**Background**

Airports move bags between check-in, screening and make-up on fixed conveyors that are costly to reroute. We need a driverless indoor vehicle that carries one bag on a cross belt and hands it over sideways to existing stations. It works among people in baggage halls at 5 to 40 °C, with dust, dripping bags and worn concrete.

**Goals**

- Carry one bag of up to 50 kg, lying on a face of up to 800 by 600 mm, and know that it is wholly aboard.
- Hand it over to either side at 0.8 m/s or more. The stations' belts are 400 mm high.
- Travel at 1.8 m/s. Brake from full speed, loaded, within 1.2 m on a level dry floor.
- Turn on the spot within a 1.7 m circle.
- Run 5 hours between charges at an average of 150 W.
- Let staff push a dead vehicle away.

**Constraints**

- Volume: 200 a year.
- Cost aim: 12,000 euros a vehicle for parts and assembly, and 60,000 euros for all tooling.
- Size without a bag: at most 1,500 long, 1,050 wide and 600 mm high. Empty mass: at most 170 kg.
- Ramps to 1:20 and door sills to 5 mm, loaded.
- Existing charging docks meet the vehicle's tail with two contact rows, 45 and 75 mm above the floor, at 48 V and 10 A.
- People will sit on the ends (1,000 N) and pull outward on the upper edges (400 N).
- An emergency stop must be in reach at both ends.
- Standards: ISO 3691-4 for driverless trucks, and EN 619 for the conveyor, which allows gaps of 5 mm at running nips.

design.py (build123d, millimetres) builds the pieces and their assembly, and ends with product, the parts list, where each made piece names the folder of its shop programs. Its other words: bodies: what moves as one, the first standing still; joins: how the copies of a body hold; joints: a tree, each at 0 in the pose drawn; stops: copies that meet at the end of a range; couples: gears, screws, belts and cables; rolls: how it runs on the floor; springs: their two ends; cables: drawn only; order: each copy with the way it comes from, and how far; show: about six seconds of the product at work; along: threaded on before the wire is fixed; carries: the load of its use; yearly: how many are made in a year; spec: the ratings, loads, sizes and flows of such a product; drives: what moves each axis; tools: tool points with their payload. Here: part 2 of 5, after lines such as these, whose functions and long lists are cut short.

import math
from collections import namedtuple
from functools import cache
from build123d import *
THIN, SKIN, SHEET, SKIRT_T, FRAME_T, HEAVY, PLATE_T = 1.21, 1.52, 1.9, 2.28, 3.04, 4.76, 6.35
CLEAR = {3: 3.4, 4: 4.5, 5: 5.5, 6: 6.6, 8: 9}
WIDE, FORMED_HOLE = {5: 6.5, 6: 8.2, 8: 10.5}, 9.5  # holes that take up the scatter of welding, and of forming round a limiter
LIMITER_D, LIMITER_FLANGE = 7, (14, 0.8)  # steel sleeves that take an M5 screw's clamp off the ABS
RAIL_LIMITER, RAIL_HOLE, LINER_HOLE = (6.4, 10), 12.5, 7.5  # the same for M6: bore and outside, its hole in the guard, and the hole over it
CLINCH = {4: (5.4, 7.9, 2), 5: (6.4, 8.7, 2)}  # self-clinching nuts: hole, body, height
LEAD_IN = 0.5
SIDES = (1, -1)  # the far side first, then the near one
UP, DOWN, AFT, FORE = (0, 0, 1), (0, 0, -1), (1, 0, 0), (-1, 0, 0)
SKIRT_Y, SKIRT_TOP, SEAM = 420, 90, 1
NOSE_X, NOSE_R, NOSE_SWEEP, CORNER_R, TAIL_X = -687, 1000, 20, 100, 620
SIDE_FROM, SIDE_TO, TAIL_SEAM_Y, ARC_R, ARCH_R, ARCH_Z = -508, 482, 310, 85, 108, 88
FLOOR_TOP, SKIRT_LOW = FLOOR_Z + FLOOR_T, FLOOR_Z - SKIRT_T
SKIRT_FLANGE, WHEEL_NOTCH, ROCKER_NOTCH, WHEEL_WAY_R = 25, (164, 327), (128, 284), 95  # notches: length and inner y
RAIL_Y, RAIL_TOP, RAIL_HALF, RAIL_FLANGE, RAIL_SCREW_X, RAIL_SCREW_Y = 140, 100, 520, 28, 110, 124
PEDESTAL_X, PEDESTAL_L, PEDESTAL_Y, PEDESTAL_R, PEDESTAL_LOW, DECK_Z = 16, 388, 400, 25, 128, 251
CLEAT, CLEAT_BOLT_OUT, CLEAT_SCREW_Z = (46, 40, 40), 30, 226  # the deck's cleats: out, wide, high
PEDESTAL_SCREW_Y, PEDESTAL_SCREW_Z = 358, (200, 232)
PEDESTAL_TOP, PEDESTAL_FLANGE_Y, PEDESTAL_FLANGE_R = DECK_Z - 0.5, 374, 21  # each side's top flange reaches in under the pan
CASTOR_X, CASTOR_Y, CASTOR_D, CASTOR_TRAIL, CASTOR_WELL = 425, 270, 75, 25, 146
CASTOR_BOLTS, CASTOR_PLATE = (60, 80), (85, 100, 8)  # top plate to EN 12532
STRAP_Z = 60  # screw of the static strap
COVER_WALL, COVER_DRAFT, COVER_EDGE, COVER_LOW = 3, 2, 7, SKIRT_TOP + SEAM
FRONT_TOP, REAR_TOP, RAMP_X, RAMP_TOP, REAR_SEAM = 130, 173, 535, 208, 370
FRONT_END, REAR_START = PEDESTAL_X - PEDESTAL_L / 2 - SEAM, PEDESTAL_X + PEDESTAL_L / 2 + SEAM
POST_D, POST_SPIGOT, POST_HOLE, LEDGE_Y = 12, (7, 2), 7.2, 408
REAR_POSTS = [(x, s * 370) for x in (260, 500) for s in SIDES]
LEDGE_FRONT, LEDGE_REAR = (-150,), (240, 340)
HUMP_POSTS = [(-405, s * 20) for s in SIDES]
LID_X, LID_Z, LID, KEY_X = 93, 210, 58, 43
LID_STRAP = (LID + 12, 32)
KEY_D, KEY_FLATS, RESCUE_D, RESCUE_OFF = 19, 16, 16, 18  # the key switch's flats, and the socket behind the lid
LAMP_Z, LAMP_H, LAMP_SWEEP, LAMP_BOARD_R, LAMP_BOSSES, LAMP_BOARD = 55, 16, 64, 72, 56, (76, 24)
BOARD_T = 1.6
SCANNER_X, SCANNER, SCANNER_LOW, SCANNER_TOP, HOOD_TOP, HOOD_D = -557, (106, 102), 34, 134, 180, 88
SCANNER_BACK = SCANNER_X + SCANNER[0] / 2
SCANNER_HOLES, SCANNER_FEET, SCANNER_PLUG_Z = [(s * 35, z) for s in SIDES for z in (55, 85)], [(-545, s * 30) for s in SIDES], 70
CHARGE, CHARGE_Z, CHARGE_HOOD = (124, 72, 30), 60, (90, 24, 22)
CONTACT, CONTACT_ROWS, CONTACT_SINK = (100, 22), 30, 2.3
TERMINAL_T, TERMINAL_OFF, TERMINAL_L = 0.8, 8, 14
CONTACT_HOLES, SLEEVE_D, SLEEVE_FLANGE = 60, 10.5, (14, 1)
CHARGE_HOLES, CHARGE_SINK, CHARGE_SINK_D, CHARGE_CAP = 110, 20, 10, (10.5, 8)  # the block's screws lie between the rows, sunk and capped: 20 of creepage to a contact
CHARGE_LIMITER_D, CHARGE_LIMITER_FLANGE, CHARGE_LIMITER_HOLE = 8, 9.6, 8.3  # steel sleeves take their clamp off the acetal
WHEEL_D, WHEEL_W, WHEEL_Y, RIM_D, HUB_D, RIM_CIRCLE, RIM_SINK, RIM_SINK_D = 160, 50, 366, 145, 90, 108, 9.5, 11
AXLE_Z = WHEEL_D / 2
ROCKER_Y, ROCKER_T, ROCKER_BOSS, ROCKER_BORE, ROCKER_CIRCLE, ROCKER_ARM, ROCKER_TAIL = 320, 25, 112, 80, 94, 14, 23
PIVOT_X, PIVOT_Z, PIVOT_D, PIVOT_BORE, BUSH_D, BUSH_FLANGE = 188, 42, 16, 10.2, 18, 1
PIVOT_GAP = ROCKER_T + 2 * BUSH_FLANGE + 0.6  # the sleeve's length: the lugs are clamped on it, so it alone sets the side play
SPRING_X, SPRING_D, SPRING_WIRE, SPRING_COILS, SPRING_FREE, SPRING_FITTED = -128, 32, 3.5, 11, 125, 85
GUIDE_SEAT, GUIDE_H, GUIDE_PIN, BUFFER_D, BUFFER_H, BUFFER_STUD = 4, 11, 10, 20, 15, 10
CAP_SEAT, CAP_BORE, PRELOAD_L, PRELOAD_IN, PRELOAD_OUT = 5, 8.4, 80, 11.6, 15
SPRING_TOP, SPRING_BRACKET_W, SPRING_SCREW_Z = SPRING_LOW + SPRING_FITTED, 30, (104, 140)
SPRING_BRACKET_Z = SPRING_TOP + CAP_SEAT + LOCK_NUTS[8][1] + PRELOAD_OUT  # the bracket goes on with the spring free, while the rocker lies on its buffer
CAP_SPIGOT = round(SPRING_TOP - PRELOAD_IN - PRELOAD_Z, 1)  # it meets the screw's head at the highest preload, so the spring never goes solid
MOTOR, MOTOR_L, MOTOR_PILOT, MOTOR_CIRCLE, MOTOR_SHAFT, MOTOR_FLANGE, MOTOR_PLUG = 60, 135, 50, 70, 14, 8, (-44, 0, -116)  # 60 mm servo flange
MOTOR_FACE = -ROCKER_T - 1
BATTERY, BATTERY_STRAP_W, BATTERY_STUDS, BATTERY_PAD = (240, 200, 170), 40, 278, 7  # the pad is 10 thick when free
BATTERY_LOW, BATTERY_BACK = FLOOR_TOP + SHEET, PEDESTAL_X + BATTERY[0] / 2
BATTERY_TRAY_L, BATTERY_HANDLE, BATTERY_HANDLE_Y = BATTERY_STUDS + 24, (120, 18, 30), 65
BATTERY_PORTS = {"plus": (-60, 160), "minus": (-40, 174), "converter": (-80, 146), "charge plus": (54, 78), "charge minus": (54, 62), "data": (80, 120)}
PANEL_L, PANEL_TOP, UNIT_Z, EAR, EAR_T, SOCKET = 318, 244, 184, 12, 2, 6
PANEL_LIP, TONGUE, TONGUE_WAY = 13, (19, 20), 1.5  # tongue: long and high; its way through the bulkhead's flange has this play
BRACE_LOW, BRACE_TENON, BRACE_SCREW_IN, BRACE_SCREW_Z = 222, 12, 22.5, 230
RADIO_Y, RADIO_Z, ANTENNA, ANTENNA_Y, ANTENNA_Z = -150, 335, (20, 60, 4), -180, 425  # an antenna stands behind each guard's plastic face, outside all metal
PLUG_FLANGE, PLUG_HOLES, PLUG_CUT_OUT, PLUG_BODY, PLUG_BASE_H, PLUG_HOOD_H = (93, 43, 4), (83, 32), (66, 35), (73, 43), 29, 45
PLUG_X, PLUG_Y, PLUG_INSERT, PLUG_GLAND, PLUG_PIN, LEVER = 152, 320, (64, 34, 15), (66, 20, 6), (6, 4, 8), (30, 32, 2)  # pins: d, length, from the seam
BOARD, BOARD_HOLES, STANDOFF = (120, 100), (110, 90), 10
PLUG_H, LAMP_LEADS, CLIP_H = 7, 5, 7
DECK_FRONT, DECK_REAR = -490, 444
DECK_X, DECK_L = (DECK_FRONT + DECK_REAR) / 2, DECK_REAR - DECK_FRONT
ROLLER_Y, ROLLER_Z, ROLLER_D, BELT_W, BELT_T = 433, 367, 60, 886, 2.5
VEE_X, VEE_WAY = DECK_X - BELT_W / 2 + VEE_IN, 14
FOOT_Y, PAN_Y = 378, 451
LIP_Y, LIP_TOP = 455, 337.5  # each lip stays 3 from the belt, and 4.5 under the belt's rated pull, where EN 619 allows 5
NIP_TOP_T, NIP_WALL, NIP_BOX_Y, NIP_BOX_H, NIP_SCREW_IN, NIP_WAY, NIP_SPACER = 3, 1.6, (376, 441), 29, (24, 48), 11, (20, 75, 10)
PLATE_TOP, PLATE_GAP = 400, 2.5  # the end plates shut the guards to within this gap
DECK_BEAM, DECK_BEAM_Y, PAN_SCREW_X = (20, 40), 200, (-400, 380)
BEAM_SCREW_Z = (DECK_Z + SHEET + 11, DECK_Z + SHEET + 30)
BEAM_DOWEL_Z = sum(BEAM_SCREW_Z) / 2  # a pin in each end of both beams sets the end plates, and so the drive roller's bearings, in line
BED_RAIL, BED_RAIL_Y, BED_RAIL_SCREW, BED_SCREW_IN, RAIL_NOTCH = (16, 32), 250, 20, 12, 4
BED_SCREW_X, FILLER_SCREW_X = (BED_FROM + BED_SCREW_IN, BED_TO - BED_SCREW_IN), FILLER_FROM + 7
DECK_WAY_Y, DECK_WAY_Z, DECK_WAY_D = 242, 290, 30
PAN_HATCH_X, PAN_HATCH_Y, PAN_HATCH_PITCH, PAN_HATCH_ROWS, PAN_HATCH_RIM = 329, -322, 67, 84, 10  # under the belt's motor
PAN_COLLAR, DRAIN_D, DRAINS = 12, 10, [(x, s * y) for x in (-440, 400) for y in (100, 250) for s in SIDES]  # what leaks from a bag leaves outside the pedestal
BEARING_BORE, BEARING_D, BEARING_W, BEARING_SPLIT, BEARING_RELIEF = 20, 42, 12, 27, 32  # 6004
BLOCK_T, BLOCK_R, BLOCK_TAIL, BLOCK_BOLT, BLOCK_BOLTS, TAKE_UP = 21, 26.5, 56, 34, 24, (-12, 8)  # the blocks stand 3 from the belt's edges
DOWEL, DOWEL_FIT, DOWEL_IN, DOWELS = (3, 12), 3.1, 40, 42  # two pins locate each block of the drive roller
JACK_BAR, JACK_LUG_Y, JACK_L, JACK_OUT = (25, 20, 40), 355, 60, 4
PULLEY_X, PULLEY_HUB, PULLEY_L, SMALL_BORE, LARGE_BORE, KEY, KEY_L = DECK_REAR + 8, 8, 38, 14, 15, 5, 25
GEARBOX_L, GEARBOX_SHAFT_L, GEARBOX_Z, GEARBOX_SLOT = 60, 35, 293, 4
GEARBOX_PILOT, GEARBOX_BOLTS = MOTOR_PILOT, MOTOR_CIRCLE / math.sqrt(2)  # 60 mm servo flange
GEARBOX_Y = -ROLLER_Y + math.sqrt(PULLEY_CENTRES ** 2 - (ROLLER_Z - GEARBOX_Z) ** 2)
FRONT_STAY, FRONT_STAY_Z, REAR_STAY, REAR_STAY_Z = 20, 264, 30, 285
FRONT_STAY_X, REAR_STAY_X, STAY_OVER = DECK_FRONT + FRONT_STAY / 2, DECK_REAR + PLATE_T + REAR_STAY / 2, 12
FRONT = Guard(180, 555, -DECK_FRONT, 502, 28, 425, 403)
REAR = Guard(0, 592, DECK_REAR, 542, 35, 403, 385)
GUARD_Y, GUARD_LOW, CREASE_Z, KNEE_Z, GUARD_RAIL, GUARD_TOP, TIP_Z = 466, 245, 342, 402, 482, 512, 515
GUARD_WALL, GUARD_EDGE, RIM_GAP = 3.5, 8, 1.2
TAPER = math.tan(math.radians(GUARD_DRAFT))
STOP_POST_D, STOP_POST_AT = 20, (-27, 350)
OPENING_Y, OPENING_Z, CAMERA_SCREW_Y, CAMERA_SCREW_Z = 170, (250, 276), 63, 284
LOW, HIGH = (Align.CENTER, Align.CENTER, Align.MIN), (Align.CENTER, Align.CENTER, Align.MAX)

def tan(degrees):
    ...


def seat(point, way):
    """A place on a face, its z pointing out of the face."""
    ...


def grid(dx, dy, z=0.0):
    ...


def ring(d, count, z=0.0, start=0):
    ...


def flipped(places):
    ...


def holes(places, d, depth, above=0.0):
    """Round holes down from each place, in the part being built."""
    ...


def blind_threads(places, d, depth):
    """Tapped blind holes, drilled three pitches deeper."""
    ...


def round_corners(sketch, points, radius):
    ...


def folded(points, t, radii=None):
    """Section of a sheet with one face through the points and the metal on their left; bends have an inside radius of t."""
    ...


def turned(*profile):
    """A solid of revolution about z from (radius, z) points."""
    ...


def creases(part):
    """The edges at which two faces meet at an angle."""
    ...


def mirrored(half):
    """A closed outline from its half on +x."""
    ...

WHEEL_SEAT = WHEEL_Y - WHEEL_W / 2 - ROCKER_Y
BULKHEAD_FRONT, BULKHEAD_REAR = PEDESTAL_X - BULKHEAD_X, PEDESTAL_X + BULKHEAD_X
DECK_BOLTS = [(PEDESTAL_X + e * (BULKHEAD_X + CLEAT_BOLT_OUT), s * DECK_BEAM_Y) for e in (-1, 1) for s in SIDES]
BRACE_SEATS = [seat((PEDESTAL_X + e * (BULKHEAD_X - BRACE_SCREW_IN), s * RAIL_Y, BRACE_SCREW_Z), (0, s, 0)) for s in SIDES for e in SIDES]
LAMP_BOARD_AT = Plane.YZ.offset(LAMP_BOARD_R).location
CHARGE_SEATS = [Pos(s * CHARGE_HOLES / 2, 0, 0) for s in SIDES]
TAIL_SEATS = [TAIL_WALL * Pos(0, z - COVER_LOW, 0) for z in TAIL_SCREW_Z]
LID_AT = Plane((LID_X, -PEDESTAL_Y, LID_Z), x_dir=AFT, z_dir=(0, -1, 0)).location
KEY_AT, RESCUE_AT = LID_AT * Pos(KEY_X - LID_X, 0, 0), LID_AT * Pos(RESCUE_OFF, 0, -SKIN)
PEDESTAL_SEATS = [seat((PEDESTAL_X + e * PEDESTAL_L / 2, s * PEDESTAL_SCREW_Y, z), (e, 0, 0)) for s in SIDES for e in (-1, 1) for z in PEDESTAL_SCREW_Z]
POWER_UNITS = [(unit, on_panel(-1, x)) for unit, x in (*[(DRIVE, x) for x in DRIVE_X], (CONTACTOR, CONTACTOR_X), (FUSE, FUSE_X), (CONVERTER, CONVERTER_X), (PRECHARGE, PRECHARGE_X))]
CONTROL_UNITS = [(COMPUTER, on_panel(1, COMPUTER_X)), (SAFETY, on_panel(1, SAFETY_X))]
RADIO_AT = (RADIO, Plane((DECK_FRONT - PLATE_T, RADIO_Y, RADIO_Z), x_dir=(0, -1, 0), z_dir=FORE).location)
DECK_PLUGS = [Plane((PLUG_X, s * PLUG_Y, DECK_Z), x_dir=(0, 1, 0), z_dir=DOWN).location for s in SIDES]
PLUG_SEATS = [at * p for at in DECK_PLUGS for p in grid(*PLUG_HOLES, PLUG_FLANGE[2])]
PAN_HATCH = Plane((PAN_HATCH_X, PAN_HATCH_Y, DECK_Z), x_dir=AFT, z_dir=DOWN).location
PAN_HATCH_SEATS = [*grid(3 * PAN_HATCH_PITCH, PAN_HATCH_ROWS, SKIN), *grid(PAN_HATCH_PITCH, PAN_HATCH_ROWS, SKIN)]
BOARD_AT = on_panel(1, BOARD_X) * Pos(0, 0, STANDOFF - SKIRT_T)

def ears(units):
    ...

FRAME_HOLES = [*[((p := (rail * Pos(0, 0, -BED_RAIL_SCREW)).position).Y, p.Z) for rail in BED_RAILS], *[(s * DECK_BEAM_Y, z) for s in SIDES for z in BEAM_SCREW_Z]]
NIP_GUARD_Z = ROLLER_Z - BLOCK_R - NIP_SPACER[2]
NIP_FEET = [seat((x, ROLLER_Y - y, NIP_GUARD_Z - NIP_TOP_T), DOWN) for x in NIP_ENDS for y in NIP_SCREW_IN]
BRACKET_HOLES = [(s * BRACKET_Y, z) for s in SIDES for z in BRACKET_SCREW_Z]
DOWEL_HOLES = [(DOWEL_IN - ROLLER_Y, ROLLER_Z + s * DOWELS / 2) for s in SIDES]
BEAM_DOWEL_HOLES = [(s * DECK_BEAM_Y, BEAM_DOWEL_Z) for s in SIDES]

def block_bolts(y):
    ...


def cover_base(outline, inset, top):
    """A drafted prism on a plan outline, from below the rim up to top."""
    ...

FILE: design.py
@cache
def rear_cover_body(inset):
    ahead, step, waist = REAR_START - 40, REAR_SEAM + SEAM, PEDESTAL_Y - 0.5
    half = [(ahead, waist), (step, waist), (step, SKIRT_Y), (TAIL_X, SKIRT_Y)]
    ramp = math.degrees(math.atan2(RAMP_TOP - REAR_TOP, TAIL_X - RAMP_X))
    with BuildSketch() as outline:
        Polygon(*[(x, -y) for x, y in half], *half[::-1], align=None)
        for (x, y), radius in zip(half, (20, 6, 12, CORNER_R)):
            round_corners(outline, [(x, y), (x, -y)], radius)
    with BuildPart() as body:
        add(cover_base(outline.sketch, inset, RAMP_TOP + 10))
        with BuildSketch(Plane.XZ) as above:  # a flat top that rises to the tail
            foot = (RAMP_X + inset * tan(ramp / 2), REAR_TOP - inset)
            end = (foot[0] + 150, foot[1] + 150 * tan(ramp))
            Polygon((0, foot[1]), foot, end, (0, end[1]), align=None)
            round_corners(above, [foot], 40 + inset)
        extrude(amount=2 * SKIRT_Y, both=True, mode=Mode.SUBTRACT)
        fillet([e for e in creases(body.part) if e.center().Z > COVER_LOW], COVER_EDGE - inset)
    return body.part


REAR_COVER_SEATS = [*[Pos(x, y, REAR_TOP) for x, y in REAR_POSTS], *TAIL_SEATS]


def stay_window():
    with BuildSketch() as window:
        with Locations((REAR_STAY_X, 0)):
            RectangleRounded(REAR_STAY + 6, REAR_STAY + 6, 4)
    return window.sketch


def make_rear_cover():
    with BuildPart() as cover:
        add(rear_cover_body(0))
        add(rear_cover_body(COVER_WALL), mode=Mode.SUBTRACT)
        split(bisect_by=Plane.XY.offset(COVER_LOW))
        split(bisect_by=Plane.YZ.offset(REAR_START))
        extrude(Pos(0, 0, REAR_TOP) * stay_window(), 2 * COVER_WALL, both=True, mode=Mode.SUBTRACT)
        holes(REAR_COVER_SEATS, FORMED_HOLE, COVER_WALL + 1, 1)
    return cover.part


LEDGE_LOW, LEDGE_HIGH, LEDGE_EDGE = FRONT_TOP - COVER_WALL + SKIN, REAR_TOP - COVER_WALL + SKIN, PEDESTAL_Y + 0.5


def arch_x(z):
    return math.sqrt(ARCH_R ** 2 - (z - ARCH_Z) ** 2)


def make_far_wheel_cover():
    """Side panel over the wheel: an arch between a low and a high ledge."""
    ledges = [(FRONT_END + SEAM, -arch_x(LEDGE_LOW - 2 * SKIN) - 2, LEDGE_LOW), (arch_x(LEDGE_HIGH - 2 * SKIN) + 2, REAR_SEAM, LEDGE_HIGH)]
    (start, low_end, _), (high_start, end, _) = ledges
    low, high = LEDGE_LOW - 3 * SKIN, LEDGE_HIGH - 3 * SKIN  # floors of the bend reliefs
    with BuildPart() as cover:
        with BuildSketch(Plane.XZ.offset(-SKIRT_Y)):
            with BuildLine():
                Polyline((-arch_x(low), low), (start, low), (start, COVER_LOW), (end, COVER_LOW), (end, high), (arch_x(high), high))
                ThreePointArc((arch_x(high), high), (0, ARCH_Z + ARCH_R), (-arch_x(low), low))
            make_face()
        extrude(amount=SKIN, dir=(0, -1, 0))
        for x0, x1, top in ledges:
            extrude(Plane.YZ.offset(x0) * folded([(SKIRT_Y, top - 10), (SKIRT_Y, top), (LEDGE_EDGE, top)], SKIN), x1 - x0)
        holes([*[Pos(x, LEDGE_Y, LEDGE_LOW) for x in LEDGE_FRONT], *[Pos(x, LEDGE_Y, LEDGE_HIGH) for x in LEDGE_REAR]], WIDE[5], SKIN)
    return cover.part


def make_near_wheel_cover():
    with BuildPart() as cover:
        add(mirror(make_far_wheel_cover(), Plane.XZ, mode=Mode.PRIVATE))
    return cover.part


LIP_W = SKIRT_Y - SKIN - LEDGE_EDGE
LIP_ARC = math.degrees(math.asin((LEDGE_HIGH - ARCH_Z) / ARCH_R)), 180 - math.degrees(math.asin((LEDGE_LOW - ARCH_Z) / ARCH_R))


def make_arch_lip():
    start, end = LIP_ARC
    with BuildPart() as lip:
        with BuildSketch(Plane.XZ.rotated((0, 0, start))):
            with Locations((ARCH_R - SKIN / 2, 0)):
                Rectangle(SKIN, LIP_W)
        revolve(axis=Axis.Z, revolution_arc=end - start)
    return lip.part


def pedestal_side(side):
    """Its top flange keeps it from drumming; the flange's ends reach into the rolled corners."""
    x0, x1, leg = PEDESTAL_X + side * PEDESTAL_L / 2, PEDESTAL_X - side * PEDESTAL_L / 2, side * (PEDESTAL_SCREW_Y - 13)
    line = [(x0, leg), (x0, side * PEDESTAL_Y), (x1, side * PEDESTAL_Y), (x1, leg)]
    relief, straight, inside = 3 * SKIN, PEDESTAL_L / 2 - PEDESTAL_R - 1, PEDESTAL_L / 2 - SKIN - 0.5
    fold = [(side * PEDESTAL_Y, PEDESTAL_TOP - 2 * relief), (side * PEDESTAL_Y, PEDESTAL_TOP), (side * PEDESTAL_FLANGE_Y, PEDESTAL_TOP)]
    with BuildPart() as panel:
        extrude(Pos(0, 0, PEDESTAL_LOW) * folded(line, SKIN, [PEDESTAL_R - SKIN] * 2), PEDESTAL_TOP - PEDESTAL_LOW)
        with Locations((PEDESTAL_X, side * PEDESTAL_Y, PEDESTAL_TOP)):
            Box(2 * straight, 2 * relief, 2 * relief, mode=Mode.SUBTRACT)
        extrude(Plane.YZ.offset(PEDESTAL_X) * folded(fold[::side], SKIN), straight - SKIN, both=True)
        with BuildSketch(Plane.XY.offset(PEDESTAL_TOP)) as flange:
            with Locations((PEDESTAL_X, side * (PEDESTAL_FLANGE_Y + PEDESTAL_Y - relief) / 2)):
                Rectangle(2 * inside, PEDESTAL_Y - relief - PEDESTAL_FLANGE_Y)
            round_corners(flange, [(x, side * PEDESTAL_Y) for x in (x0, x1)], PEDESTAL_FLANGE_R)
        extrude(amount=-SKIN)
        holes(PEDESTAL_SEATS, WIDE[5], SKIN)
        holes([seat((0, side * PEDESTAL_Y, ARCH_Z), (0, side, 0))], 2 * WHEEL_WAY_R, SKIN)  # way for the wheel
    return panel.part


def make_far_pedestal_side():
    return pedestal_side(1)


def make_near_pedestal_side():
    with BuildPart() as panel:
        add(pedestal_side(-1))
        with BuildSketch(Plane(LID_AT)):
            RectangleRounded(LID + 3, LID + 3, 3)
        extrude(amount=-SKIN, mode=Mode.SUBTRACT)
        with BuildSketch(Plane(KEY_AT)):  # two flats keep the key switch from turning
            Circle(KEY_D / 2 + 0.1)
            Rectangle(KEY_FLATS + 0.2, 2 * KEY_D, mode=Mode.INTERSECT)
        extrude(amount=-SKIN, mode=Mode.SUBTRACT)
    return panel.part


def make_service_lid():
    with BuildPart() as lid:
        with BuildSketch():
            RectangleRounded(LID, LID, 2)
            Circle(CLEAR[4] / 2, mode=Mode.SUBTRACT)
        extrude(amount=-SKIN)
    return lid.part


def make_lid_strap():
    """Backs the lid, and carries the socket for an outside supply."""
    with BuildPart() as strap:
        with BuildSketch():
            RectangleRounded(*LID_STRAP, 2)
        extrude(amount=-HEAVY)
        holes([Pos()], 4, HEAVY)
        holes([Pos(RESCUE_OFF, 0, 0)], RESCUE_D, HEAVY)
    return strap.part


def make_limiter(wall, d=LIMITER_D, flange=LIMITER_FLANGE[0]):
    """Stands in a plastic wall's hole, down from its face."""
    bore, r, t = 5.3 / 2, d / 2, LIMITER_FLANGE[1]
    return turned((bore, -wall), (r, -wall), (r, 0), (flange / 2, 0), (flange / 2, t), (bore, t))


def make_rail_limiter():
    bore, r = (d / 2 for d in RAIL_LIMITER)
    return turned((bore, -GUARD_WALL), (r, -GUARD_WALL), (r, 0), (bore, 0))


# ================================================================ Lamps, scanner and charge block
LENS_WALL, LENS_SEAT = 2.2, CORNER_R - SKIRT_T - 0.1
LENS_L, LENS_FLANGE = 2 * (CORNER_R - SKIRT_T) * math.sin(math.radians(LAMP_SWEEP / 2)) - 1, (110, 26)


def lens_layer(outer, inner, length, height, draft=1):
    """What a round-ended, drafted bar along x takes from a curved wall."""
    with BuildPart() as layer:
        with BuildSketch(Plane.YZ.offset(LAMP_BOARD_R)):
            SlotOverall(length, height)
        extrude(amount=CORNER_R / 2, taper=draft)
        Cylinder(outer, 4 * height, mode=Mode.INTERSECT)
        Cylinder(inner, 4 * height, mode=Mode.SUBTRACT)
    return layer.part


def make_lamp_lens():
    height, root = LAMP_H, LAMP_BOARD_R + BOARD_T
    bosses = [LAMP_BOARD_AT * Pos(s * LAMP_BOSSES / 2, 0, BOARD_T) for s in SIDES]
    with BuildPart() as lens:
        add(lens_layer(LENS_SEAT, LENS_SEAT - LENS_WALL, *LENS_FLANGE, draft=0))
        add(lens_layer(CORNER_R, LENS_SEAT - 1, LENS_L, height))
        add(lens_layer(CORNER_R - LENS_WALL, CORNER_R / 2, LENS_L - 2 * LENS_WALL, height - 2 * LENS_WALL), mode=Mode.SUBTRACT)
        with BuildPart():  # two bosses carry the board
            with Locations(*bosses):
                Cone(2.8, 3.1, CORNER_R - root, align=LOW)
            Cylinder(CORNER_R - 1, 4 * height, mode=Mode.INTERSECT)
        with Locations(*bosses):
            Cone(1.2, 1.05, 11, align=LOW, mode=Mode.SUBTRACT)
    return lens.part


def make_lamp_board():
    with BuildPart() as board:
        with BuildSketch():
            RectangleRounded(*LAMP_BOARD, 2)
            with GridLocations(LAMP_BOSSES, 0, 2, 1):
                Circle(3.2 / 2, mode=Mode.SUBTRACT)
        extrude(amount=BOARD_T)
    return board.part


def scanner_outline(grow=0):
    length, width = SCANNER[0] + 2 * grow, SCANNER[1] + 2 * grow
    with BuildSketch() as outline:
        Rectangle(length, width)
        round_corners(outline, [(-length / 2, s * width / 2) for s in SIDES], 30 + grow)
        round_corners(outline, [(length / 2, s * width / 2) for s in SIDES], 4 + grow)
    return outline.sketch


SCANNER_SEATS = [seat((SCANNER[0] / 2, y, z), AFT) for y, z in SCANNER_HOLES]


def make_scanner_body():
    with BuildPart() as body:
        extrude(Pos(0, 0, SCANNER_LOW) * scanner_outline(), SCANNER_TOP - SCANNER_LOW)
        fillet(body.edges().group_by(Axis.Z)[-1], 2)
        holes(SCANNER_SEATS, 5, 10)
    return body.part


def make_scanner_hood():
    r = HOOD_D / 2
    return turned((0, SCANNER_TOP), (33, SCANNER_TOP), (33, SCANNER_TOP + 4), (29, SCANNER_TOP + 6), (r - 2, HOOD_TOP - 8), (r, HOOD_TOP - 7), (r, HOOD_TOP), (0, HOOD_TOP))


def make_scanner_bracket():
    back = SCANNER_BACK + FRAME_T
    with BuildPart() as bracket:
        extrude(Plane.XZ * folded([(SCANNER_FEET[0][0] - 12, FLOOR_TOP), (back, FLOOR_TOP), (back, RAIL_TOP)], FRAME_T), 48, both=True)
        holes([seat((back, y, z), AFT) for y, z in SCANNER_HOLES], CLEAR[5], FRAME_T)
        holes([seat((back, 0, SCANNER_PLUG_Z), AFT)], 24, FRAME_T)
        holes([Pos(x, y, FLOOR_TOP + FRAME_T) for x, y in SCANNER_FEET], CLINCH[5][0], FRAME_T)
    return bracket.part


def make_scanner_guard():
    r, end = HOOD_D / 2 + 3, HUMP_POSTS[0][0] + 14
    with BuildPart() as guard:
        with BuildSketch() as outline:
            with BuildLine():
                Polyline((SCANNER_X, -r), (end, 10 - r), (end, r - 10), (SCANNER_X, r))
                ThreePointArc((SCANNER_X, r), (SCANNER_X - r, 0), (SCANNER_X, -r))
            make_face()
            round_corners(outline, [(end, s * r) for s in SIDES], 8)
        extrude(amount=HEAVY)
        holes([Pos(x, y, HEAVY) for x, y in HUMP_POSTS], WIDE[5], HEAVY)
    return guard.part


CONTACT_FLOOR, CONTACT_POCKET = CHARGE[2] - CONTACT_SINK, (CONTACT[0] + 0.6, CONTACT[1] + 0.6, 5.3)


def make_charge_block():
    (width, height, depth), (hood_w, hood_h, hood_depth) = CHARGE, CHARGE_HOOD
    with BuildPart() as block:
        with BuildSketch() as outline:
            shoulders = [(hood_w / 2 + 4, height / 2), (hood_w / 2 - 8, height / 2 + hood_h)]
            Polygon(*mirrored([(width / 2, -height / 2), (width / 2, height / 2), *shoulders]), align=None)
            fillet(outline.vertices(), 6)
        extrude(amount=depth)
        with Locations((0, height / 2 + hood_h, hood_depth)):
            Box(width, 2 * hood_h, depth, align=LOW, mode=Mode.SUBTRACT)
        with BuildSketch(Plane.XY.offset(depth)):
            with GridLocations(0, CONTACT_ROWS, 1, 2):
                RectangleRounded(*CONTACT_POCKET)
        extrude(amount=-CONTACT_SINK, mode=Mode.SUBTRACT)
        holes(grid(CONTACT_HOLES, CONTACT_ROWS, depth), SLEEVE_D, depth)
        holes([p * Pos(0, 0, depth) for p in CHARGE_SEATS], CHARGE_LIMITER_HOLE, depth)
        holes([p * Pos(0, 0, depth) for p in CHARGE_SEATS], CHARGE_SINK_D, CHARGE_SINK)
    return block.part


def make_counterbore_cap():
    """Squeezed into its counterbore, it keeps wet dirt off the screw."""
    r, high = CHARGE_CAP[0] / 2, CHARGE_CAP[1]
    return turned((0, -high), (r - 0.7, -high), (r, 2 - high), (r, 0), (0, 0))


SLEEVE_PROFILE = [(SLEEVE_FLANGE[0] / 2, -SLEEVE_FLANGE[1]), (SLEEVE_FLANGE[0] / 2, 0), (SLEEVE_D / 2 - 0.1, 0), (SLEEVE_D / 2 - 0.1, CONTACT_FLOOR - 0.4), (SLEEVE_D / 2 - 0.5, CONTACT_FLOOR)]


def make_contact_sleeve():
    """Takes the contact screw's pull and the charging current through the block."""
    return turned((CLEAR[6] / 2, -SLEEVE_FLANGE[1]), *SLEEVE_PROFILE, (CLEAR[6] / 2, CONTACT_FLOOR))


def make_ring_terminal():
    with BuildPart() as terminal:
        Cylinder(6, TERMINAL_T, align=LOW)
        with Locations((-TERMINAL_OFF, 0, 0)):
            Box(TERMINAL_OFF, 4, TERMINAL_T, align=(Align.MIN, Align.CENTER, Align.MIN))
            Cylinder(2.5, TERMINAL_L, align=LOW)
        holes([Pos(0, 0, TERMINAL_T)], 6.4, TERMINAL_T)
    return terminal.part


def make_charge_contact():
    with BuildPart() as contact:
        with BuildSketch():
            RectangleRounded(*CONTACT, 5)
            with GridLocations(CONTACT_HOLES, 0, 2, 1):
                Circle(6 / 2, mode=Mode.SUBTRACT)
        extrude(amount=PLATE_T)
    return contact.part


# ================================================================ Drive modules and castors
ROCKER_PIVOT = (PIVOT_X, PIVOT_Z - AXLE_Z)


def make_rocker():
    """Drawn about the axle, with y up; the reducer seats on either face."""
    end, r = SPRING_X - SPRING_D / 2 - 1, ROCKER_BOSS / 2
    with BuildPart() as rocker:
        with BuildSketch() as outline:
            Circle(r)
            SlotCenterPoint(Vector(ROCKER_PIVOT) / 2, ROCKER_PIVOT, 2 * ROCKER_ARM)
            with Locations((end / 2, 0)):
                RectangleRounded(-end, ROCKER_TAIL, 2)
            round_corners(outline, [*[(-r, s * ROCKER_TAIL / 2) for s in SIDES], (r, 0), (r, -2 * ROCKER_ARM)], 40)
        extrude(amount=-ROCKER_T)
        holes([Pos()], ROCKER_BORE, ROCKER_T)
        holes([Pos(*ROCKER_PIVOT, 0)], BUSH_D, ROCKER_T)
        chamfer(rocker.edges().filter_by(GeomType.CIRCLE).filter_by(lambda e: e.is_closed), LEAD_IN)
        holes(ring(ROCKER_CIRCLE, 6), CLEAR[6], ROCKER_T)
        holes([seat((SPRING_X, ROCKER_TAIL / 2, -ROCKER_T / 2), (0, 1, 0))], GUIDE_PIN, ROCKER_TAIL)
    return rocker.part


def make_pivot_bush():
    r, wall = PIVOT_D / 2, BUSH_FLANGE
    return turned((r, -11), (BUSH_D / 2 - 0.3, -11), (BUSH_D / 2, -10.4), (BUSH_D / 2, 0), (12, 0), (12, wall), (r, wall))


PIVOT_SLEEVE_PROFILE = [(PIVOT_D / 2 - 0.025 - cut, z) for cut, z in ((LEAD_IN, 0), (0, LEAD_IN), (0, PIVOT_GAP - LEAD_IN), (LEAD_IN, PIVOT_GAP))]


def make_pivot_sleeve():
    """The bushes run on it."""
    return turned((PIVOT_BORE / 2, 0), *PIVOT_SLEEVE_PROFILE, (PIVOT_BORE / 2, PIVOT_GAP))


GUIDE_PROFILE = [(GUIDE_PIN / 2 - 0.5, -20), (GUIDE_PIN / 2 + 0.04, -19), (GUIDE_PIN / 2 + 0.04, 0), (SPRING_D / 2 + 1, 0), (SPRING_D / 2 + 1, GUIDE_SEAT),
                 (SPRING_D / 2 - SPRING_WIRE - 0.5, GUIDE_SEAT), (SPRING_D / 2 - SPRING_WIRE - 0.5, GUIDE_SEAT + 5), (BUFFER_D / 2, GUIDE_H)]


def make_spring_guide():
    """Seats the spring, which keeps its pin home, and carries the bump buffer."""
    with BuildPart() as guide:
        add(turned((0, GUIDE_PROFILE[0][1]), *GUIDE_PROFILE, (0, GUIDE_H)))
        blind_threads([Pos(0, 0, GUIDE_H)], 6, BUFFER_STUD + 2)
    return guide.part


def make_rocker_spring():
    with BuildPart() as spring:
        Cylinder(SPRING_D / 2, SPRING_FITTED, align=LOW)
        Cylinder(SPRING_D / 2 - SPRING_WIRE, SPRING_FITTED, align=LOW, mode=Mode.SUBTRACT)
    return spring.part


CAP_R, CAP_PILOT = SPRING_D / 2 - SPRING_WIRE - 0.5, 10
CAP_PROFILE = [(7, -CAP_SPIGOT), (CAP_R, -CAP_PILOT), (CAP_R, 0), (SPRING_D / 2 + 1, 0), (SPRING_D / 2 + 1, CAP_SEAT)]


def make_spring_cap():
    """It slides on the preload screw, under the setting nut; its cone lets the spring follow the rocker's arc."""
    with BuildPart() as cap:
        add(turned((0, -CAP_SPIGOT), *CAP_PROFILE, (0, CAP_SEAT)))
        holes([Pos(0, 0, CAP_SEAT)], CAP_BORE, CAP_SEAT + CAP_SPIGOT)
    return cap.part


def make_spring_bracket():
    back, top = BULKHEAD_FRONT + FRAME_T - SPRING_X, SPRING_BRACKET_Z + PLATE_T
    with BuildPart() as bracket:
        extrude(Plane.XZ * folded([(SPRING_BRACKET_W / 2, top), (back, top), (back, SPRING_SCREW_Z[0] - 10)], PLATE_T, [9]), SPRING_BRACKET_W / 2, both=True)
        holes([Pos(0, 0, top)], 8, PLATE_T)
        holes([seat((back, 0, z), FORE) for z in SPRING_SCREW_Z], 6, PLATE_T)
    return bracket.part


def make_buffer():
    return turned((0, 7), (3, 7), (3, 0), (BUFFER_D / 2, 0), (BUFFER_D / 2, BUFFER_H - 1), (BUFFER_D / 2 - 1, BUFFER_H), (0, BUFFER_H))


def make_bump_buffer():
    return turned((0, -BUFFER_STUD), (3, -BUFFER_STUD), (3, 0), (BUFFER_D / 2, 0), (BUFFER_D / 2, BUFFER_H - 1), (BUFFER_D / 2 - 1, BUFFER_H), (0, BUFFER_H))


def make_wheel_rim():
    with BuildPart() as rim:
        Cylinder(RIM_D / 2, WHEEL_W, align=LOW)
        holes([Pos(0, 0, WHEEL_W)], HUB_D, WHEEL_W)
        chamfer(rim.edges().filter_by(GeomType.CIRCLE).sort_by(SortBy.RADIUS)[:2], 2 * LEAD_IN)
        holes(ring(RIM_CIRCLE, 6, WHEEL_W), CLEAR[6], WHEEL_W)
        holes(ring(RIM_CIRCLE, 6, WHEEL_W), RIM_SINK_D, RIM_SINK)
    return rim.part


def make_tyre():
    with BuildPart() as tyre:
        with BuildSketch(Plane.XZ) as section:  # the tread is ground to a slight crown
            shoulders = [(WHEEL_D / 2 - WHEEL_W / 2 * tan(1), z) for z in (0, WHEEL_W)]
            Polygon((RIM_D / 2, 0), shoulders[0], (WHEEL_D / 2, WHEEL_W / 2), shoulders[1], (RIM_D / 2, WHEEL_W), align=None)
            round_corners(section, shoulders, 4)
        revolve(axis=Axis.Z)
    return tyre.part


MOTOR_HOLES, SUN_D, HUB_FLANGE, STUB_END = ring(MOTOR_CIRCLE, 4, start=45), 24, 10, 60


def motor_seat(z):
    """Pilot recess and threads of a 60 mm servo flange that faces -z, in the part being built."""
    holes(flipped([Pos(0, 0, z)]), MOTOR_PILOT + 0.05, 3.5)
    holes(flipped([Pos(0, 0, z) * p for p in MOTOR_HOLES]), 5, 11)


def make_reducer_housing():
    r, flange = ROCKER_BORE / 2 - 0.03, ROCKER_BOSS / 2 - 2
    with BuildPart() as housing:
        add(turned((SUN_D / 2 + 0.1, MOTOR_FACE), (r - 0.5, MOTOR_FACE), (r, MOTOR_FACE + 0.5), (r, 0), (flange, 0), (flange, HUB_FLANGE), (35, HUB_FLANGE), (35, STUB_END), (SUN_D / 2 + 0.1, STUB_END)))
        motor_seat(MOTOR_FACE)
        holes(ring(ROCKER_CIRCLE, 6, HUB_FLANGE), 6, HUB_FLANGE)
    return housing.part


def make_reducer_hub():
    r, back, face = HUB_D / 2 - 0.03, WHEEL_SEAT - HUB_FLANGE, WHEEL_SEAT + WHEEL_W
    with BuildPart() as hub:
        add(turned((35.05, back), (RIM_CIRCLE / 2 + 7, back), (RIM_CIRCLE / 2 + 7, WHEEL_SEAT), (r, WHEEL_SEAT), (r, face - 3), (r - 1, face - 2), (38, face - 2), (37, face), (0, face), (0, STUB_END + 0.3), (35.05, STUB_END + 0.3)))
        holes(ring(RIM_CIRCLE, 6, WHEEL_SEAT), 6, HUB_FLANGE)
    return hub.part


def sun(length):
    """Input of a planetary reducer, keyed to the motor's shaft; z runs from the motor's flange."""
    with BuildPart() as gear:
        add(turned((MOTOR_SHAFT / 2, 4), (SUN_D / 2, 4), (SUN_D / 2, length), (0, length), (0, 30), (MOTOR_SHAFT / 2, 30)))
        Box(MOTOR_SHAFT / 2 + 2.3, KEY, 30, align=(Align.MIN, Align.CENTER, Align.MIN), mode=Mode.SUBTRACT)
    return gear.part


def make_reducer_sun():
    return sun(STUB_END - MOTOR_FACE - 0.5)


def make_servo_motor():
    with BuildPart() as case:
        with BuildSketch():
            RectangleRounded(MOTOR, MOTOR, 4)
        extrude(amount=-MOTOR_L)
        with Locations(*[Pos(0, 0, -MOTOR_FLANGE) * Rot(0, 0, turn) * Pos(MOTOR_CIRCLE / 2, 0, 0) for turn in (45, 135, 225, 315)]):
            Box(11, 24, MOTOR_L, align=HIGH, mode=Mode.SUBTRACT)  # the corners are cut away for the screws
            Box(12, 24, MOTOR_L, align=(Align.MIN, Align.CENTER, Align.MAX), mode=Mode.SUBTRACT)
        Cylinder(MOTOR_PILOT / 2, 3, align=LOW)
        with Locations(MOTOR_PLUG):
            Box(16, 24, 24, align=(Align.MIN, Align.CENTER, Align.CENTER))
        holes(MOTOR_HOLES, CLEAR[5], MOTOR_FLANGE)
        holes([Pos(0, 0, 3)], MOTOR_SHAFT + 0.1, MOTOR_L - 10)
    return case.part


def make_servo_rotor():
    r = MOTOR_SHAFT / 2
    with BuildPart() as rotor:
        add(turned((0, 13.3 - MOTOR_L), (r, 13.3 - MOTOR_L), (r, 29.5), (r - 0.5, 30), (0, 30)))
        with Locations((r - 0.5, 0, 17)):  # its key
            Box(KEY, KEY, 20)
    return rotor.part


CASTOR_AXLE, CASTOR_T = (CASTOR_TRAIL, 0, CASTOR_D / 2 - RAIL_TOP), CASTOR_PLATE[2]


def make_castor_plate():
    with BuildPart() as plate:
        with BuildSketch():
            RectangleRounded(*CASTOR_PLATE[:2], 8)
        extrude(amount=-CASTOR_T)
        Cylinder(10, CASTOR_T + 10, align=HIGH)
        holes(grid(*CASTOR_BOLTS), CLEAR[8], CASTOR_T)
    return plate.part


def make_castor_fork():
    top = -CASTOR_T - 0.1
    with BuildPart() as fork:
        with Locations((0, 0, top)):
            Cylinder(28, 14, align=HIGH)
        with BuildSketch(Plane.XZ):
            Polygon((-22, top - 12), (CASTOR_TRAIL - 12, CASTOR_AXLE[2] - 12), (CASTOR_TRAIL + 14, CASTOR_AXLE[2] - 12), (22, top - 12), align=None)
        extrude(amount=8, both=True)
        holes([Pos(0, 0, top)], 20.1, 10)
        holes([Pos(CASTOR_AXLE) * seat((0, 10, 0), (0, 1, 0))], 12.1, 20)
    return fork.part


def make_castor_wheels():
    with BuildPart() as wheels:
        with Locations(*[Pos(CASTOR_AXLE) * seat((0, s * 8.3, 0), (0, s, 0)) for s in SIDES]):
            Cylinder(CASTOR_D / 2, 21, align=LOW)
        fillet(wheels.edges().filter_by(GeomType.CIRCLE), 3)
        with Locations(Pos(CASTOR_AXLE) * Rot(90, 0, 0)):
            Cylinder(6, 30)
    return wheels.part


# ================================================================ Electrical units
def make_battery():
    with BuildPart() as pack:
        Box(*BATTERY, align=LOW)
        fillet(pack.edges(), 6)
        length, width, height = BATTERY_HANDLE
        with Locations(*[(0, s * BATTERY_HANDLE_Y, BATTERY[2]) for s in SIDES]):
            Box(length, width, height, align=LOW)
            Box(length - 20, width, height - 8, align=LOW, mode=Mode.SUBTRACT)
        with Locations(*[seat((BATTERY[0] / 2, y, z - BATTERY_LOW), AFT) for y, z in BATTERY_PORTS.values()]):
            Cylinder(6, SOCKET, align=LOW)
    return pack.part

def make_battery_tray():
    half = BATTERY[1] / 2 + 1 + SHEET
    with BuildPart() as tray:
        extrude(Plane.YZ * folded([(-half, 22), (-half, 0), (half, 0), (half, 22)], SHEET), BATTERY_TRAY_L / 2, both=True)
        holes([Pos(s * BATTERY_STUDS / 2, 0, SHEET) for s in SIDES], CLEAR[6], SHEET)
    return tray.part


def make_battery_strap():
    half, foot, top = BATTERY[0] / 2 + 1, BATTERY_TRAY_L / 2, BATTERY[2] + BATTERY_PAD
    with BuildPart() as strap:
        extrude(Plane.XZ * folded([(-foot, 0), (-half, 0), (-half, top), (half, top), (half, 0), (foot, 0)], SHEET), BATTERY_STRAP_W / 2, both=True)
        holes([Pos(s * BATTERY_STUDS / 2, 0, SHEET) for s in SIDES], CLEAR[6], SHEET)
    return strap.part


def make_battery_pad():
    with BuildPart() as pad:
        Box(BATTERY[0] - 40, BATTERY_STRAP_W, BATTERY_PAD, align=LOW)
    return pad.part


def electronics_plate(side, units):
    line = [(side * (RAIL_Y - RAIL_FLANGE), RAIL_TOP), (side * RAIL_Y, RAIL_TOP), (side * RAIL_Y, PANEL_TOP), (side * (RAIL_Y + PANEL_LIP), PANEL_TOP)]
    with BuildPart() as plate:
        extrude(Plane.YZ.offset(PEDESTAL_X) * folded(line[::side], SKIRT_T), PANEL_L / 2, both=True)
        with BuildSketch(Plane.XZ.offset(-side * RAIL_Y)):
            with Locations((PEDESTAL_X, BRACE_SCREW_Z)):
                RectangleRounded(PANEL_L + 2 * TONGUE[0], TONGUE[1], 3)
        extrude(amount=SKIRT_T, dir=(0, -side, 0))
        holes(BRACE_SEATS, WIDE[5], SKIRT_T)
        holes([Pos(s * RAIL_SCREW_X, side * RAIL_SCREW_Y, RAIL_TOP + SKIRT_T) for s in SIDES], CLEAR[5], SKIRT_T)
        holes(ears(units), CLINCH[4][0], EAR_T + SKIRT_T)
    return plate.part


def make_power_plate():
    return electronics_plate(-1, POWER_UNITS)


def make_control_plate():
    with BuildPart() as plate:
        add(electronics_plate(1, CONTROL_UNITS))
        holes([BOARD_AT * p for p in grid(*BOARD_HOLES)], 4.2, STANDOFF)
    return plate.part


def make_interface_board():
    with BuildPart() as board:
        with BuildSketch():
            RectangleRounded(*BOARD, 3)
            with GridLocations(*BOARD_HOLES, 2, 2):
                Circle(3.2 / 2, mode=Mode.SUBTRACT)
        extrude(amount=BOARD_T)
    return board.part


def make_unit(unit, ribs=0):
    """A cased electrical unit with two fixing ears and keyed sockets on its lid."""
    with BuildPart() as case:
        Box(unit.w, unit.h, unit.depth, align=LOW)
        fillet(case.edges().filter_by(Axis.Z), 2)
        if ribs:  # cooling grooves in both sides
            with Locations(*[(s * unit.w / 2, 0, 10 + 7 * k) for s in SIDES for k in range(ribs)]):
                Box(8, unit.h, 3.5, mode=Mode.SUBTRACT)
        Box(20, unit.h + 2 * EAR, EAR_T, align=LOW)
        holes(ears([(unit, Pos())]), CLEAR[4], EAR_T)
        with Locations(*[(x, y, unit.depth) for x, y in unit.sockets]):
            Box(11, 7.6, SOCKET, align=LOW)
    return case.part


def make_static_strap():
    with BuildPart() as strap:
        Box(20, STRAP_Z + 10, 3, align=(Align.CENTER, Align.MIN, Align.MIN))
        holes([Pos(0, STRAP_Z, 3)], CLEAR[5], 3)
    return strap.part


def make_cable_clip(d):
    """A self-adhesive foot with a tie; the cable runs along x."""
    with BuildPart() as clip:
        Box(19, 19, 2.5, align=LOW)
        with BuildSketch(Plane.YZ):
            with Locations((0, CLIP_H)):
                Circle(d / 2 + 1.3)
            with Locations((0, CLIP_H / 2)):
                Rectangle(d, CLIP_H)
            with Locations((0, CLIP_H)):
                Circle(d / 2 + 0.1, mode=Mode.SUBTRACT)
        extrude(amount=2, both=True)
    return clip.part


def make_grommet(hole, panel):
    r = hole / 2
    return turned((r - 3, -panel - 2), (r + 2, -panel - 2), (r + 3, -panel), (r, -panel), (r, 0), (r + 3, 0), (r + 2, 2), (r - 3, 2))


def make_antenna():
    with BuildPart() as antenna:
        with BuildSketch():
            RectangleRounded(*ANTENNA[:2], 3)
        extrude(amount=ANTENNA[2])
    return antenna.part


def lever_pins(z):
    """A pin on each end of a connector's half, in the part being built."""
    with Locations(*[seat((s * PLUG_BODY[0] / 2, 0, z), (s, 0, 0)) for s in SIDES]):
        Cylinder(PLUG_PIN[0] / 2, PLUG_PIN[1], align=LOW)


def make_deck_socket():
    """Hangs under the pan; its sealed back stands above what the pan may hold."""
    *insert, deep = PLUG_INSERT
    with BuildPart() as socket:
        for size, high in ((PLUG_FLANGE[:2], PLUG_FLANGE[2]), (PLUG_BODY, PLUG_BASE_H), (insert, -SHEET - PAN_COLLAR)):
            with BuildSketch():
                RectangleRounded(*size, 4)
            extrude(amount=high)
        with BuildSketch(Plane.XY.offset(PLUG_BASE_H)):
            RectangleRounded(*insert, 4)
        extrude(amount=-deep, mode=Mode.SUBTRACT)
        lever_pins(PLUG_BASE_H - PLUG_PIN[2])
        holes(grid(*PLUG_HOLES, PLUG_FLANGE[2]), CLEAR[4], PLUG_FLANGE[2])
    return socket.part


def make_deck_plug():
    """Drawn from the face on which it seats; its leads leave in a row through the gland."""
    (*insert, deep), (*gland, proud) = PLUG_INSERT, PLUG_GLAND
    with BuildPart() as plug:
        for size, high in ((PLUG_BODY, PLUG_HOOD_H), (gland, PLUG_HOOD_H + proud), (insert, 1 - deep)):
            with BuildSketch():
                RectangleRounded(*size, 4)
            extrude(amount=high)
        lever_pins(PLUG_PIN[2])
    return plug.part


def make_locking_lever():
    """Its cheeks draw the pins of socket and plug together; its hinge is left out."""
    (reach, high, t), (d, _, off), half = LEVER, PLUG_PIN, PLUG_BODY[0] / 2 + 0.5
    with BuildPart() as lever:
        extrude(folded([(-half, -d), (-half, reach), (half, reach), (half, -d)], t), high / 2, both=True)
        with Locations((0, -d / 2, 0)):
            Box(4 * half, 2 * d, 2 * off + d, mode=Mode.SUBTRACT)
    return lever.part


# ================================================================ Deck
def make_deck_pan():
    """Its flanks rise at 45 degrees and end under the nip guards."""
    top = DECK_Z + PAN_Y - FOOT_Y
    line = [(-PAN_Y, top), (-FOOT_Y, DECK_Z), (FOOT_Y, DECK_Z), (PAN_Y, top)]
    with BuildPart() as pan:
        extrude(Plane.YZ.offset(DECK_X) * folded(line, SHEET), DECK_L / 2 - 0.5, both=True)
        with Locations((DECK_FRONT, 0, DECK_Z)):  # notch for the front stay
            Box(2 * FRONT_STAY + 4, FRONT_STAY + 4, 4 * SHEET, mode=Mode.SUBTRACT)
        holes([Pos(x, y, DECK_Z + SHEET) for x, y in DECK_BOLTS], CLEAR[8], SHEET)
        holes([Pos(x, s * DECK_BEAM_Y, DECK_Z + SHEET) for x in PAN_SCREW_X for s in SIDES], CLEAR[5], SHEET)
        holes([Pos(x, y, DECK_Z + SHEET) for x, y in DRAINS], DRAIN_D, SHEET)
        with BuildSketch(*[Plane(at) for at in DECK_PLUGS]):
            RectangleRounded(*PLUG_CUT_OUT, 3)
        extrude(amount=-SHEET, mode=Mode.SUBTRACT)
        holes(PLUG_SEATS, CLINCH[4][0], PLUG_FLANGE[2] + SHEET)
        with BuildSketch(Plane(PAN_HATCH)):
            SlotOverall(3 * PAN_HATCH_PITCH - 2 * PAN_HATCH_RIM, PAN_HATCH_ROWS - 2 * PAN_HATCH_RIM)
        extrude(amount=-SHEET, mode=Mode.SUBTRACT)
        holes([PAN_HATCH * p for p in PAN_HATCH_SEATS], CLINCH[5][0], SKIN + SHEET)
    return pan.part


def make_pan_hatch():
    """Opens the way to the plug of the belt's motor."""
    with BuildPart() as hatch:
        with BuildSketch():
            RectangleRounded(3 * PAN_HATCH_PITCH + 2 * PAN_HATCH_RIM, PAN_HATCH_ROWS + 2 * PAN_HATCH_RIM, 5)
        extrude(amount=SKIN)
        holes(PAN_HATCH_SEATS, CLEAR[5], SKIN)
    return hatch.part


def nip_section():
    """An extruded box under a lip; its slanted wall clears the pan at full take-up."""
    (inner, outer), under, low = NIP_BOX_Y, NIP_GUARD_Z - NIP_TOP_T, NIP_GUARD_Z - NIP_BOX_H
    foot, lip, slant = outer - (under - low), LIP_Y - NIP_TOP_T, NIP_WALL * math.sqrt(2)
    void = [(inner + NIP_WALL, under), (inner + NIP_WALL, low + NIP_WALL), (foot + NIP_WALL - slant, low + NIP_WALL), (outer - slant, under)]
    with BuildSketch() as section:
        Polygon((inner, NIP_GUARD_Z), (inner, low), (foot, low), (outer, under), (LIP_Y, under), (LIP_Y, LIP_TOP), (lip, LIP_TOP), (lip, NIP_GUARD_Z), align=None)
        Polygon(*void, align=None, mode=Mode.SUBTRACT)
        fillet(section.vertices(), 1)
    return section.sketch


def make_nip_guard():
    """The lip under a roller. It hangs on that roller's bearing blocks, so the take-up doesn't change its gap."""
    with BuildPart() as guard:
        extrude(Plane.YZ * nip_section(), DECK_L / 2 - 1, both=True)
        holes(NIP_FEET, CLEAR[5], NIP_TOP_T)
        holes([p * Pos(0, 0, NIP_BOX_H - NIP_TOP_T) for p in NIP_FEET], NIP_WAY, 2 * NIP_WALL)  # the screws go in through the box
    return guard.part


def make_nip_spacer():
    """Fills the way between a bearing block and the nip guard, beside the belt's edge; it is drawn from the roller's axis."""
    with BuildPart() as spacer:
        with Locations((0, NIP_BOX_Y[0] - ROLLER_Y, 0)):
            Box(*NIP_SPACER, align=(Align.CENTER, Align.MIN, Align.MIN))
        holes([Pos(0, -y, NIP_SPACER[2]) for y in NIP_SCREW_IN], CLEAR[5], NIP_SPACER[2])
    return spacer.part


def make_deck_cleat():
    """Hangs under a deck beam, outside a bulkhead; its screw is reached through the gap under the deck."""
    out, width, height = CLEAT
    with BuildPart() as cleat:
        extrude(Plane.XZ * folded([(out, DECK_Z), (0, DECK_Z), (0, DECK_Z - height)], HEAVY), width / 2, both=True)
        with BuildSketch(Plane.XY.offset(DECK_Z)):  # the slot takes up the pedestal's length
            with Locations((CLEAT_BOLT_OUT, 0)):
                SlotCenterToCenter(3, CLEAR[8])
        extrude(amount=-HEAVY, mode=Mode.SUBTRACT)
        holes([seat((HEAVY, 0, CLEAT_SCREW_Z), AFT)], WIDE[8], HEAVY)
    return cleat.part


BEAM_DOWEL_SEATS, BEAM_DOWEL_HOLE = [seat((e * DECK_L / 2, 0, BEAM_DOWEL_Z - DECK_Z - SHEET), (e, 0, 0)) for e in SIDES], (DOWEL_FIT, DOWEL[1] / 2 + 2)


def make_deck_beam():
    with BuildPart() as beam:
        Box(DECK_L, *DECK_BEAM, align=LOW)
        blind_threads([seat((e * DECK_L / 2, 0, z - DECK_Z - SHEET), (e, 0, 0)) for e in SIDES for z in BEAM_SCREW_Z], 8, 22)
        holes(BEAM_DOWEL_SEATS, *BEAM_DOWEL_HOLE)
        with Locations(*[at * Pos(0, 0, -BEAM_DOWEL_HOLE[1]) for at in BEAM_DOWEL_SEATS]):  # the drill's point
            Cone(0, DOWEL_FIT / 2, 0.3 * DOWEL_FIT, align=HIGH, mode=Mode.SUBTRACT)
        blind_threads([seat((x - DECK_X, 0, 0), DOWN) for x, _ in DECK_BOLTS[::2]], 8, 23)
        blind_threads([seat((x - DECK_X, 0, 0), DOWN) for x in PAN_SCREW_X], 5, 12)
    return beam.part


def make_bed_rail():
    with BuildPart() as rail:
        Box(DECK_L, *BED_RAIL, align=HIGH)
        blind_threads([seat((e * DECK_L / 2, 0, -BED_RAIL_SCREW), (e, 0, 0)) for e in SIDES], 8, 22)
        blind_threads([Pos(x - DECK_X, 0, 0) for x in (FILLER_SCREW_X, *BED_SCREW_X)], 4, 10)
        with Locations((VEE_X - DECK_X, 0, 0)):  # way for the belt's guide
            Box(VEE_WAY, BED_RAIL[0], RAIL_NOTCH, align=HIGH, mode=Mode.SUBTRACT)
    return rail.part


def end_plate(g, own_holes):
    """Its edge follows its guard's inner wall, so that no finger gets behind it; it is drawn with y and z as x and y."""
    grow = (g.face - g.rim - PLATE_T) * TAPER - GUARD_WALL - PLATE_GAP
    travel, shift = TAKE_UP[1] - TAKE_UP[0], sum(TAKE_UP) / 2
    drilled = [(CLEAR[8], FRAME_HOLES), (CLEAR[6], [*block_bolts(BLOCK_BOLT - ROLLER_Y), *block_bolts(JACK_LUG_Y), STOP_POST_AT]),
               (5, BRACKET_HOLES), (DOWEL[0], [*DOWEL_HOLES, *BEAM_DOWEL_HOLES]), own_holes]
    with BuildPart() as plate:
        with BuildSketch() as outline:
            Polygon(*mirrored([(FOOT_Y, GUARD_LOW), (GUARD_Y, CREASE_Z), (GUARD_Y, PLATE_TOP - grow)]), align=None)
            offset(amount=grow, kind=Kind.INTERSECTION)
            fillet(outline.vertices(), 3)
            with Locations((-ROLLER_Y, ROLLER_Z)):  # ways for the bearings' inner rings, which the blocks cover
                Circle(BEARING_RELIEF / 2, mode=Mode.SUBTRACT)
            with Locations((ROLLER_Y + shift, ROLLER_Z)):
                SlotCenterToCenter(travel, BEARING_RELIEF, mode=Mode.SUBTRACT)
            with Locations(*block_bolts(ROLLER_Y - BLOCK_BOLT + shift)):
                SlotCenterToCenter(travel, CLEAR[6], mode=Mode.SUBTRACT)
            with Locations(*[(s * DECK_WAY_Y, DECK_WAY_Z) for s in SIDES]):
                Circle(DECK_WAY_D / 2, mode=Mode.SUBTRACT)
        extrude(amount=PLATE_T)
        for d, points in drilled:
            holes([Pos(y, z, PLATE_T) for y, z in points], d, PLATE_T)
    return plate.part


def make_end_plate():
    """At the front; it carries camera and radio."""
    radio_holes = [(p.position.Y, p.position.Z) for p in ears([RADIO_AT])]
    with BuildPart() as plate:
        add(end_plate(FRONT, (4, [*[(s * CAMERA_SCREW_Y, CAMERA_SCREW_Z) for s in SIDES], *radio_holes])))
        with BuildSketch():
            with Locations((0, FRONT_STAY_Z)):
                SlotCenterToCenter(3, CLEAR[6], rotation=90)
        extrude(amount=PLATE_T, mode=Mode.SUBTRACT)
    return plate.part


def make_drive_end_plate():
    """At the rear; it carries the gearbox, and shuts the toothed belt in."""
    with BuildPart() as plate:
        add(end_plate(REAR, (6, [(0, REAR_STAY_Z)])))
        with BuildSketch():
            with Locations((GEARBOX_Y, GEARBOX_Z)):  # the gearbox slides to tighten the toothed belt
                SlotCenterToCenter(GEARBOX_SLOT, GEARBOX_PILOT + 0.5)
                with GridLocations(GEARBOX_BOLTS, GEARBOX_BOLTS, 2, 2):
                    SlotCenterToCenter(GEARBOX_SLOT, CLEAR[5])
        extrude(amount=PLATE_T, mode=Mode.SUBTRACT)
    return plate.part
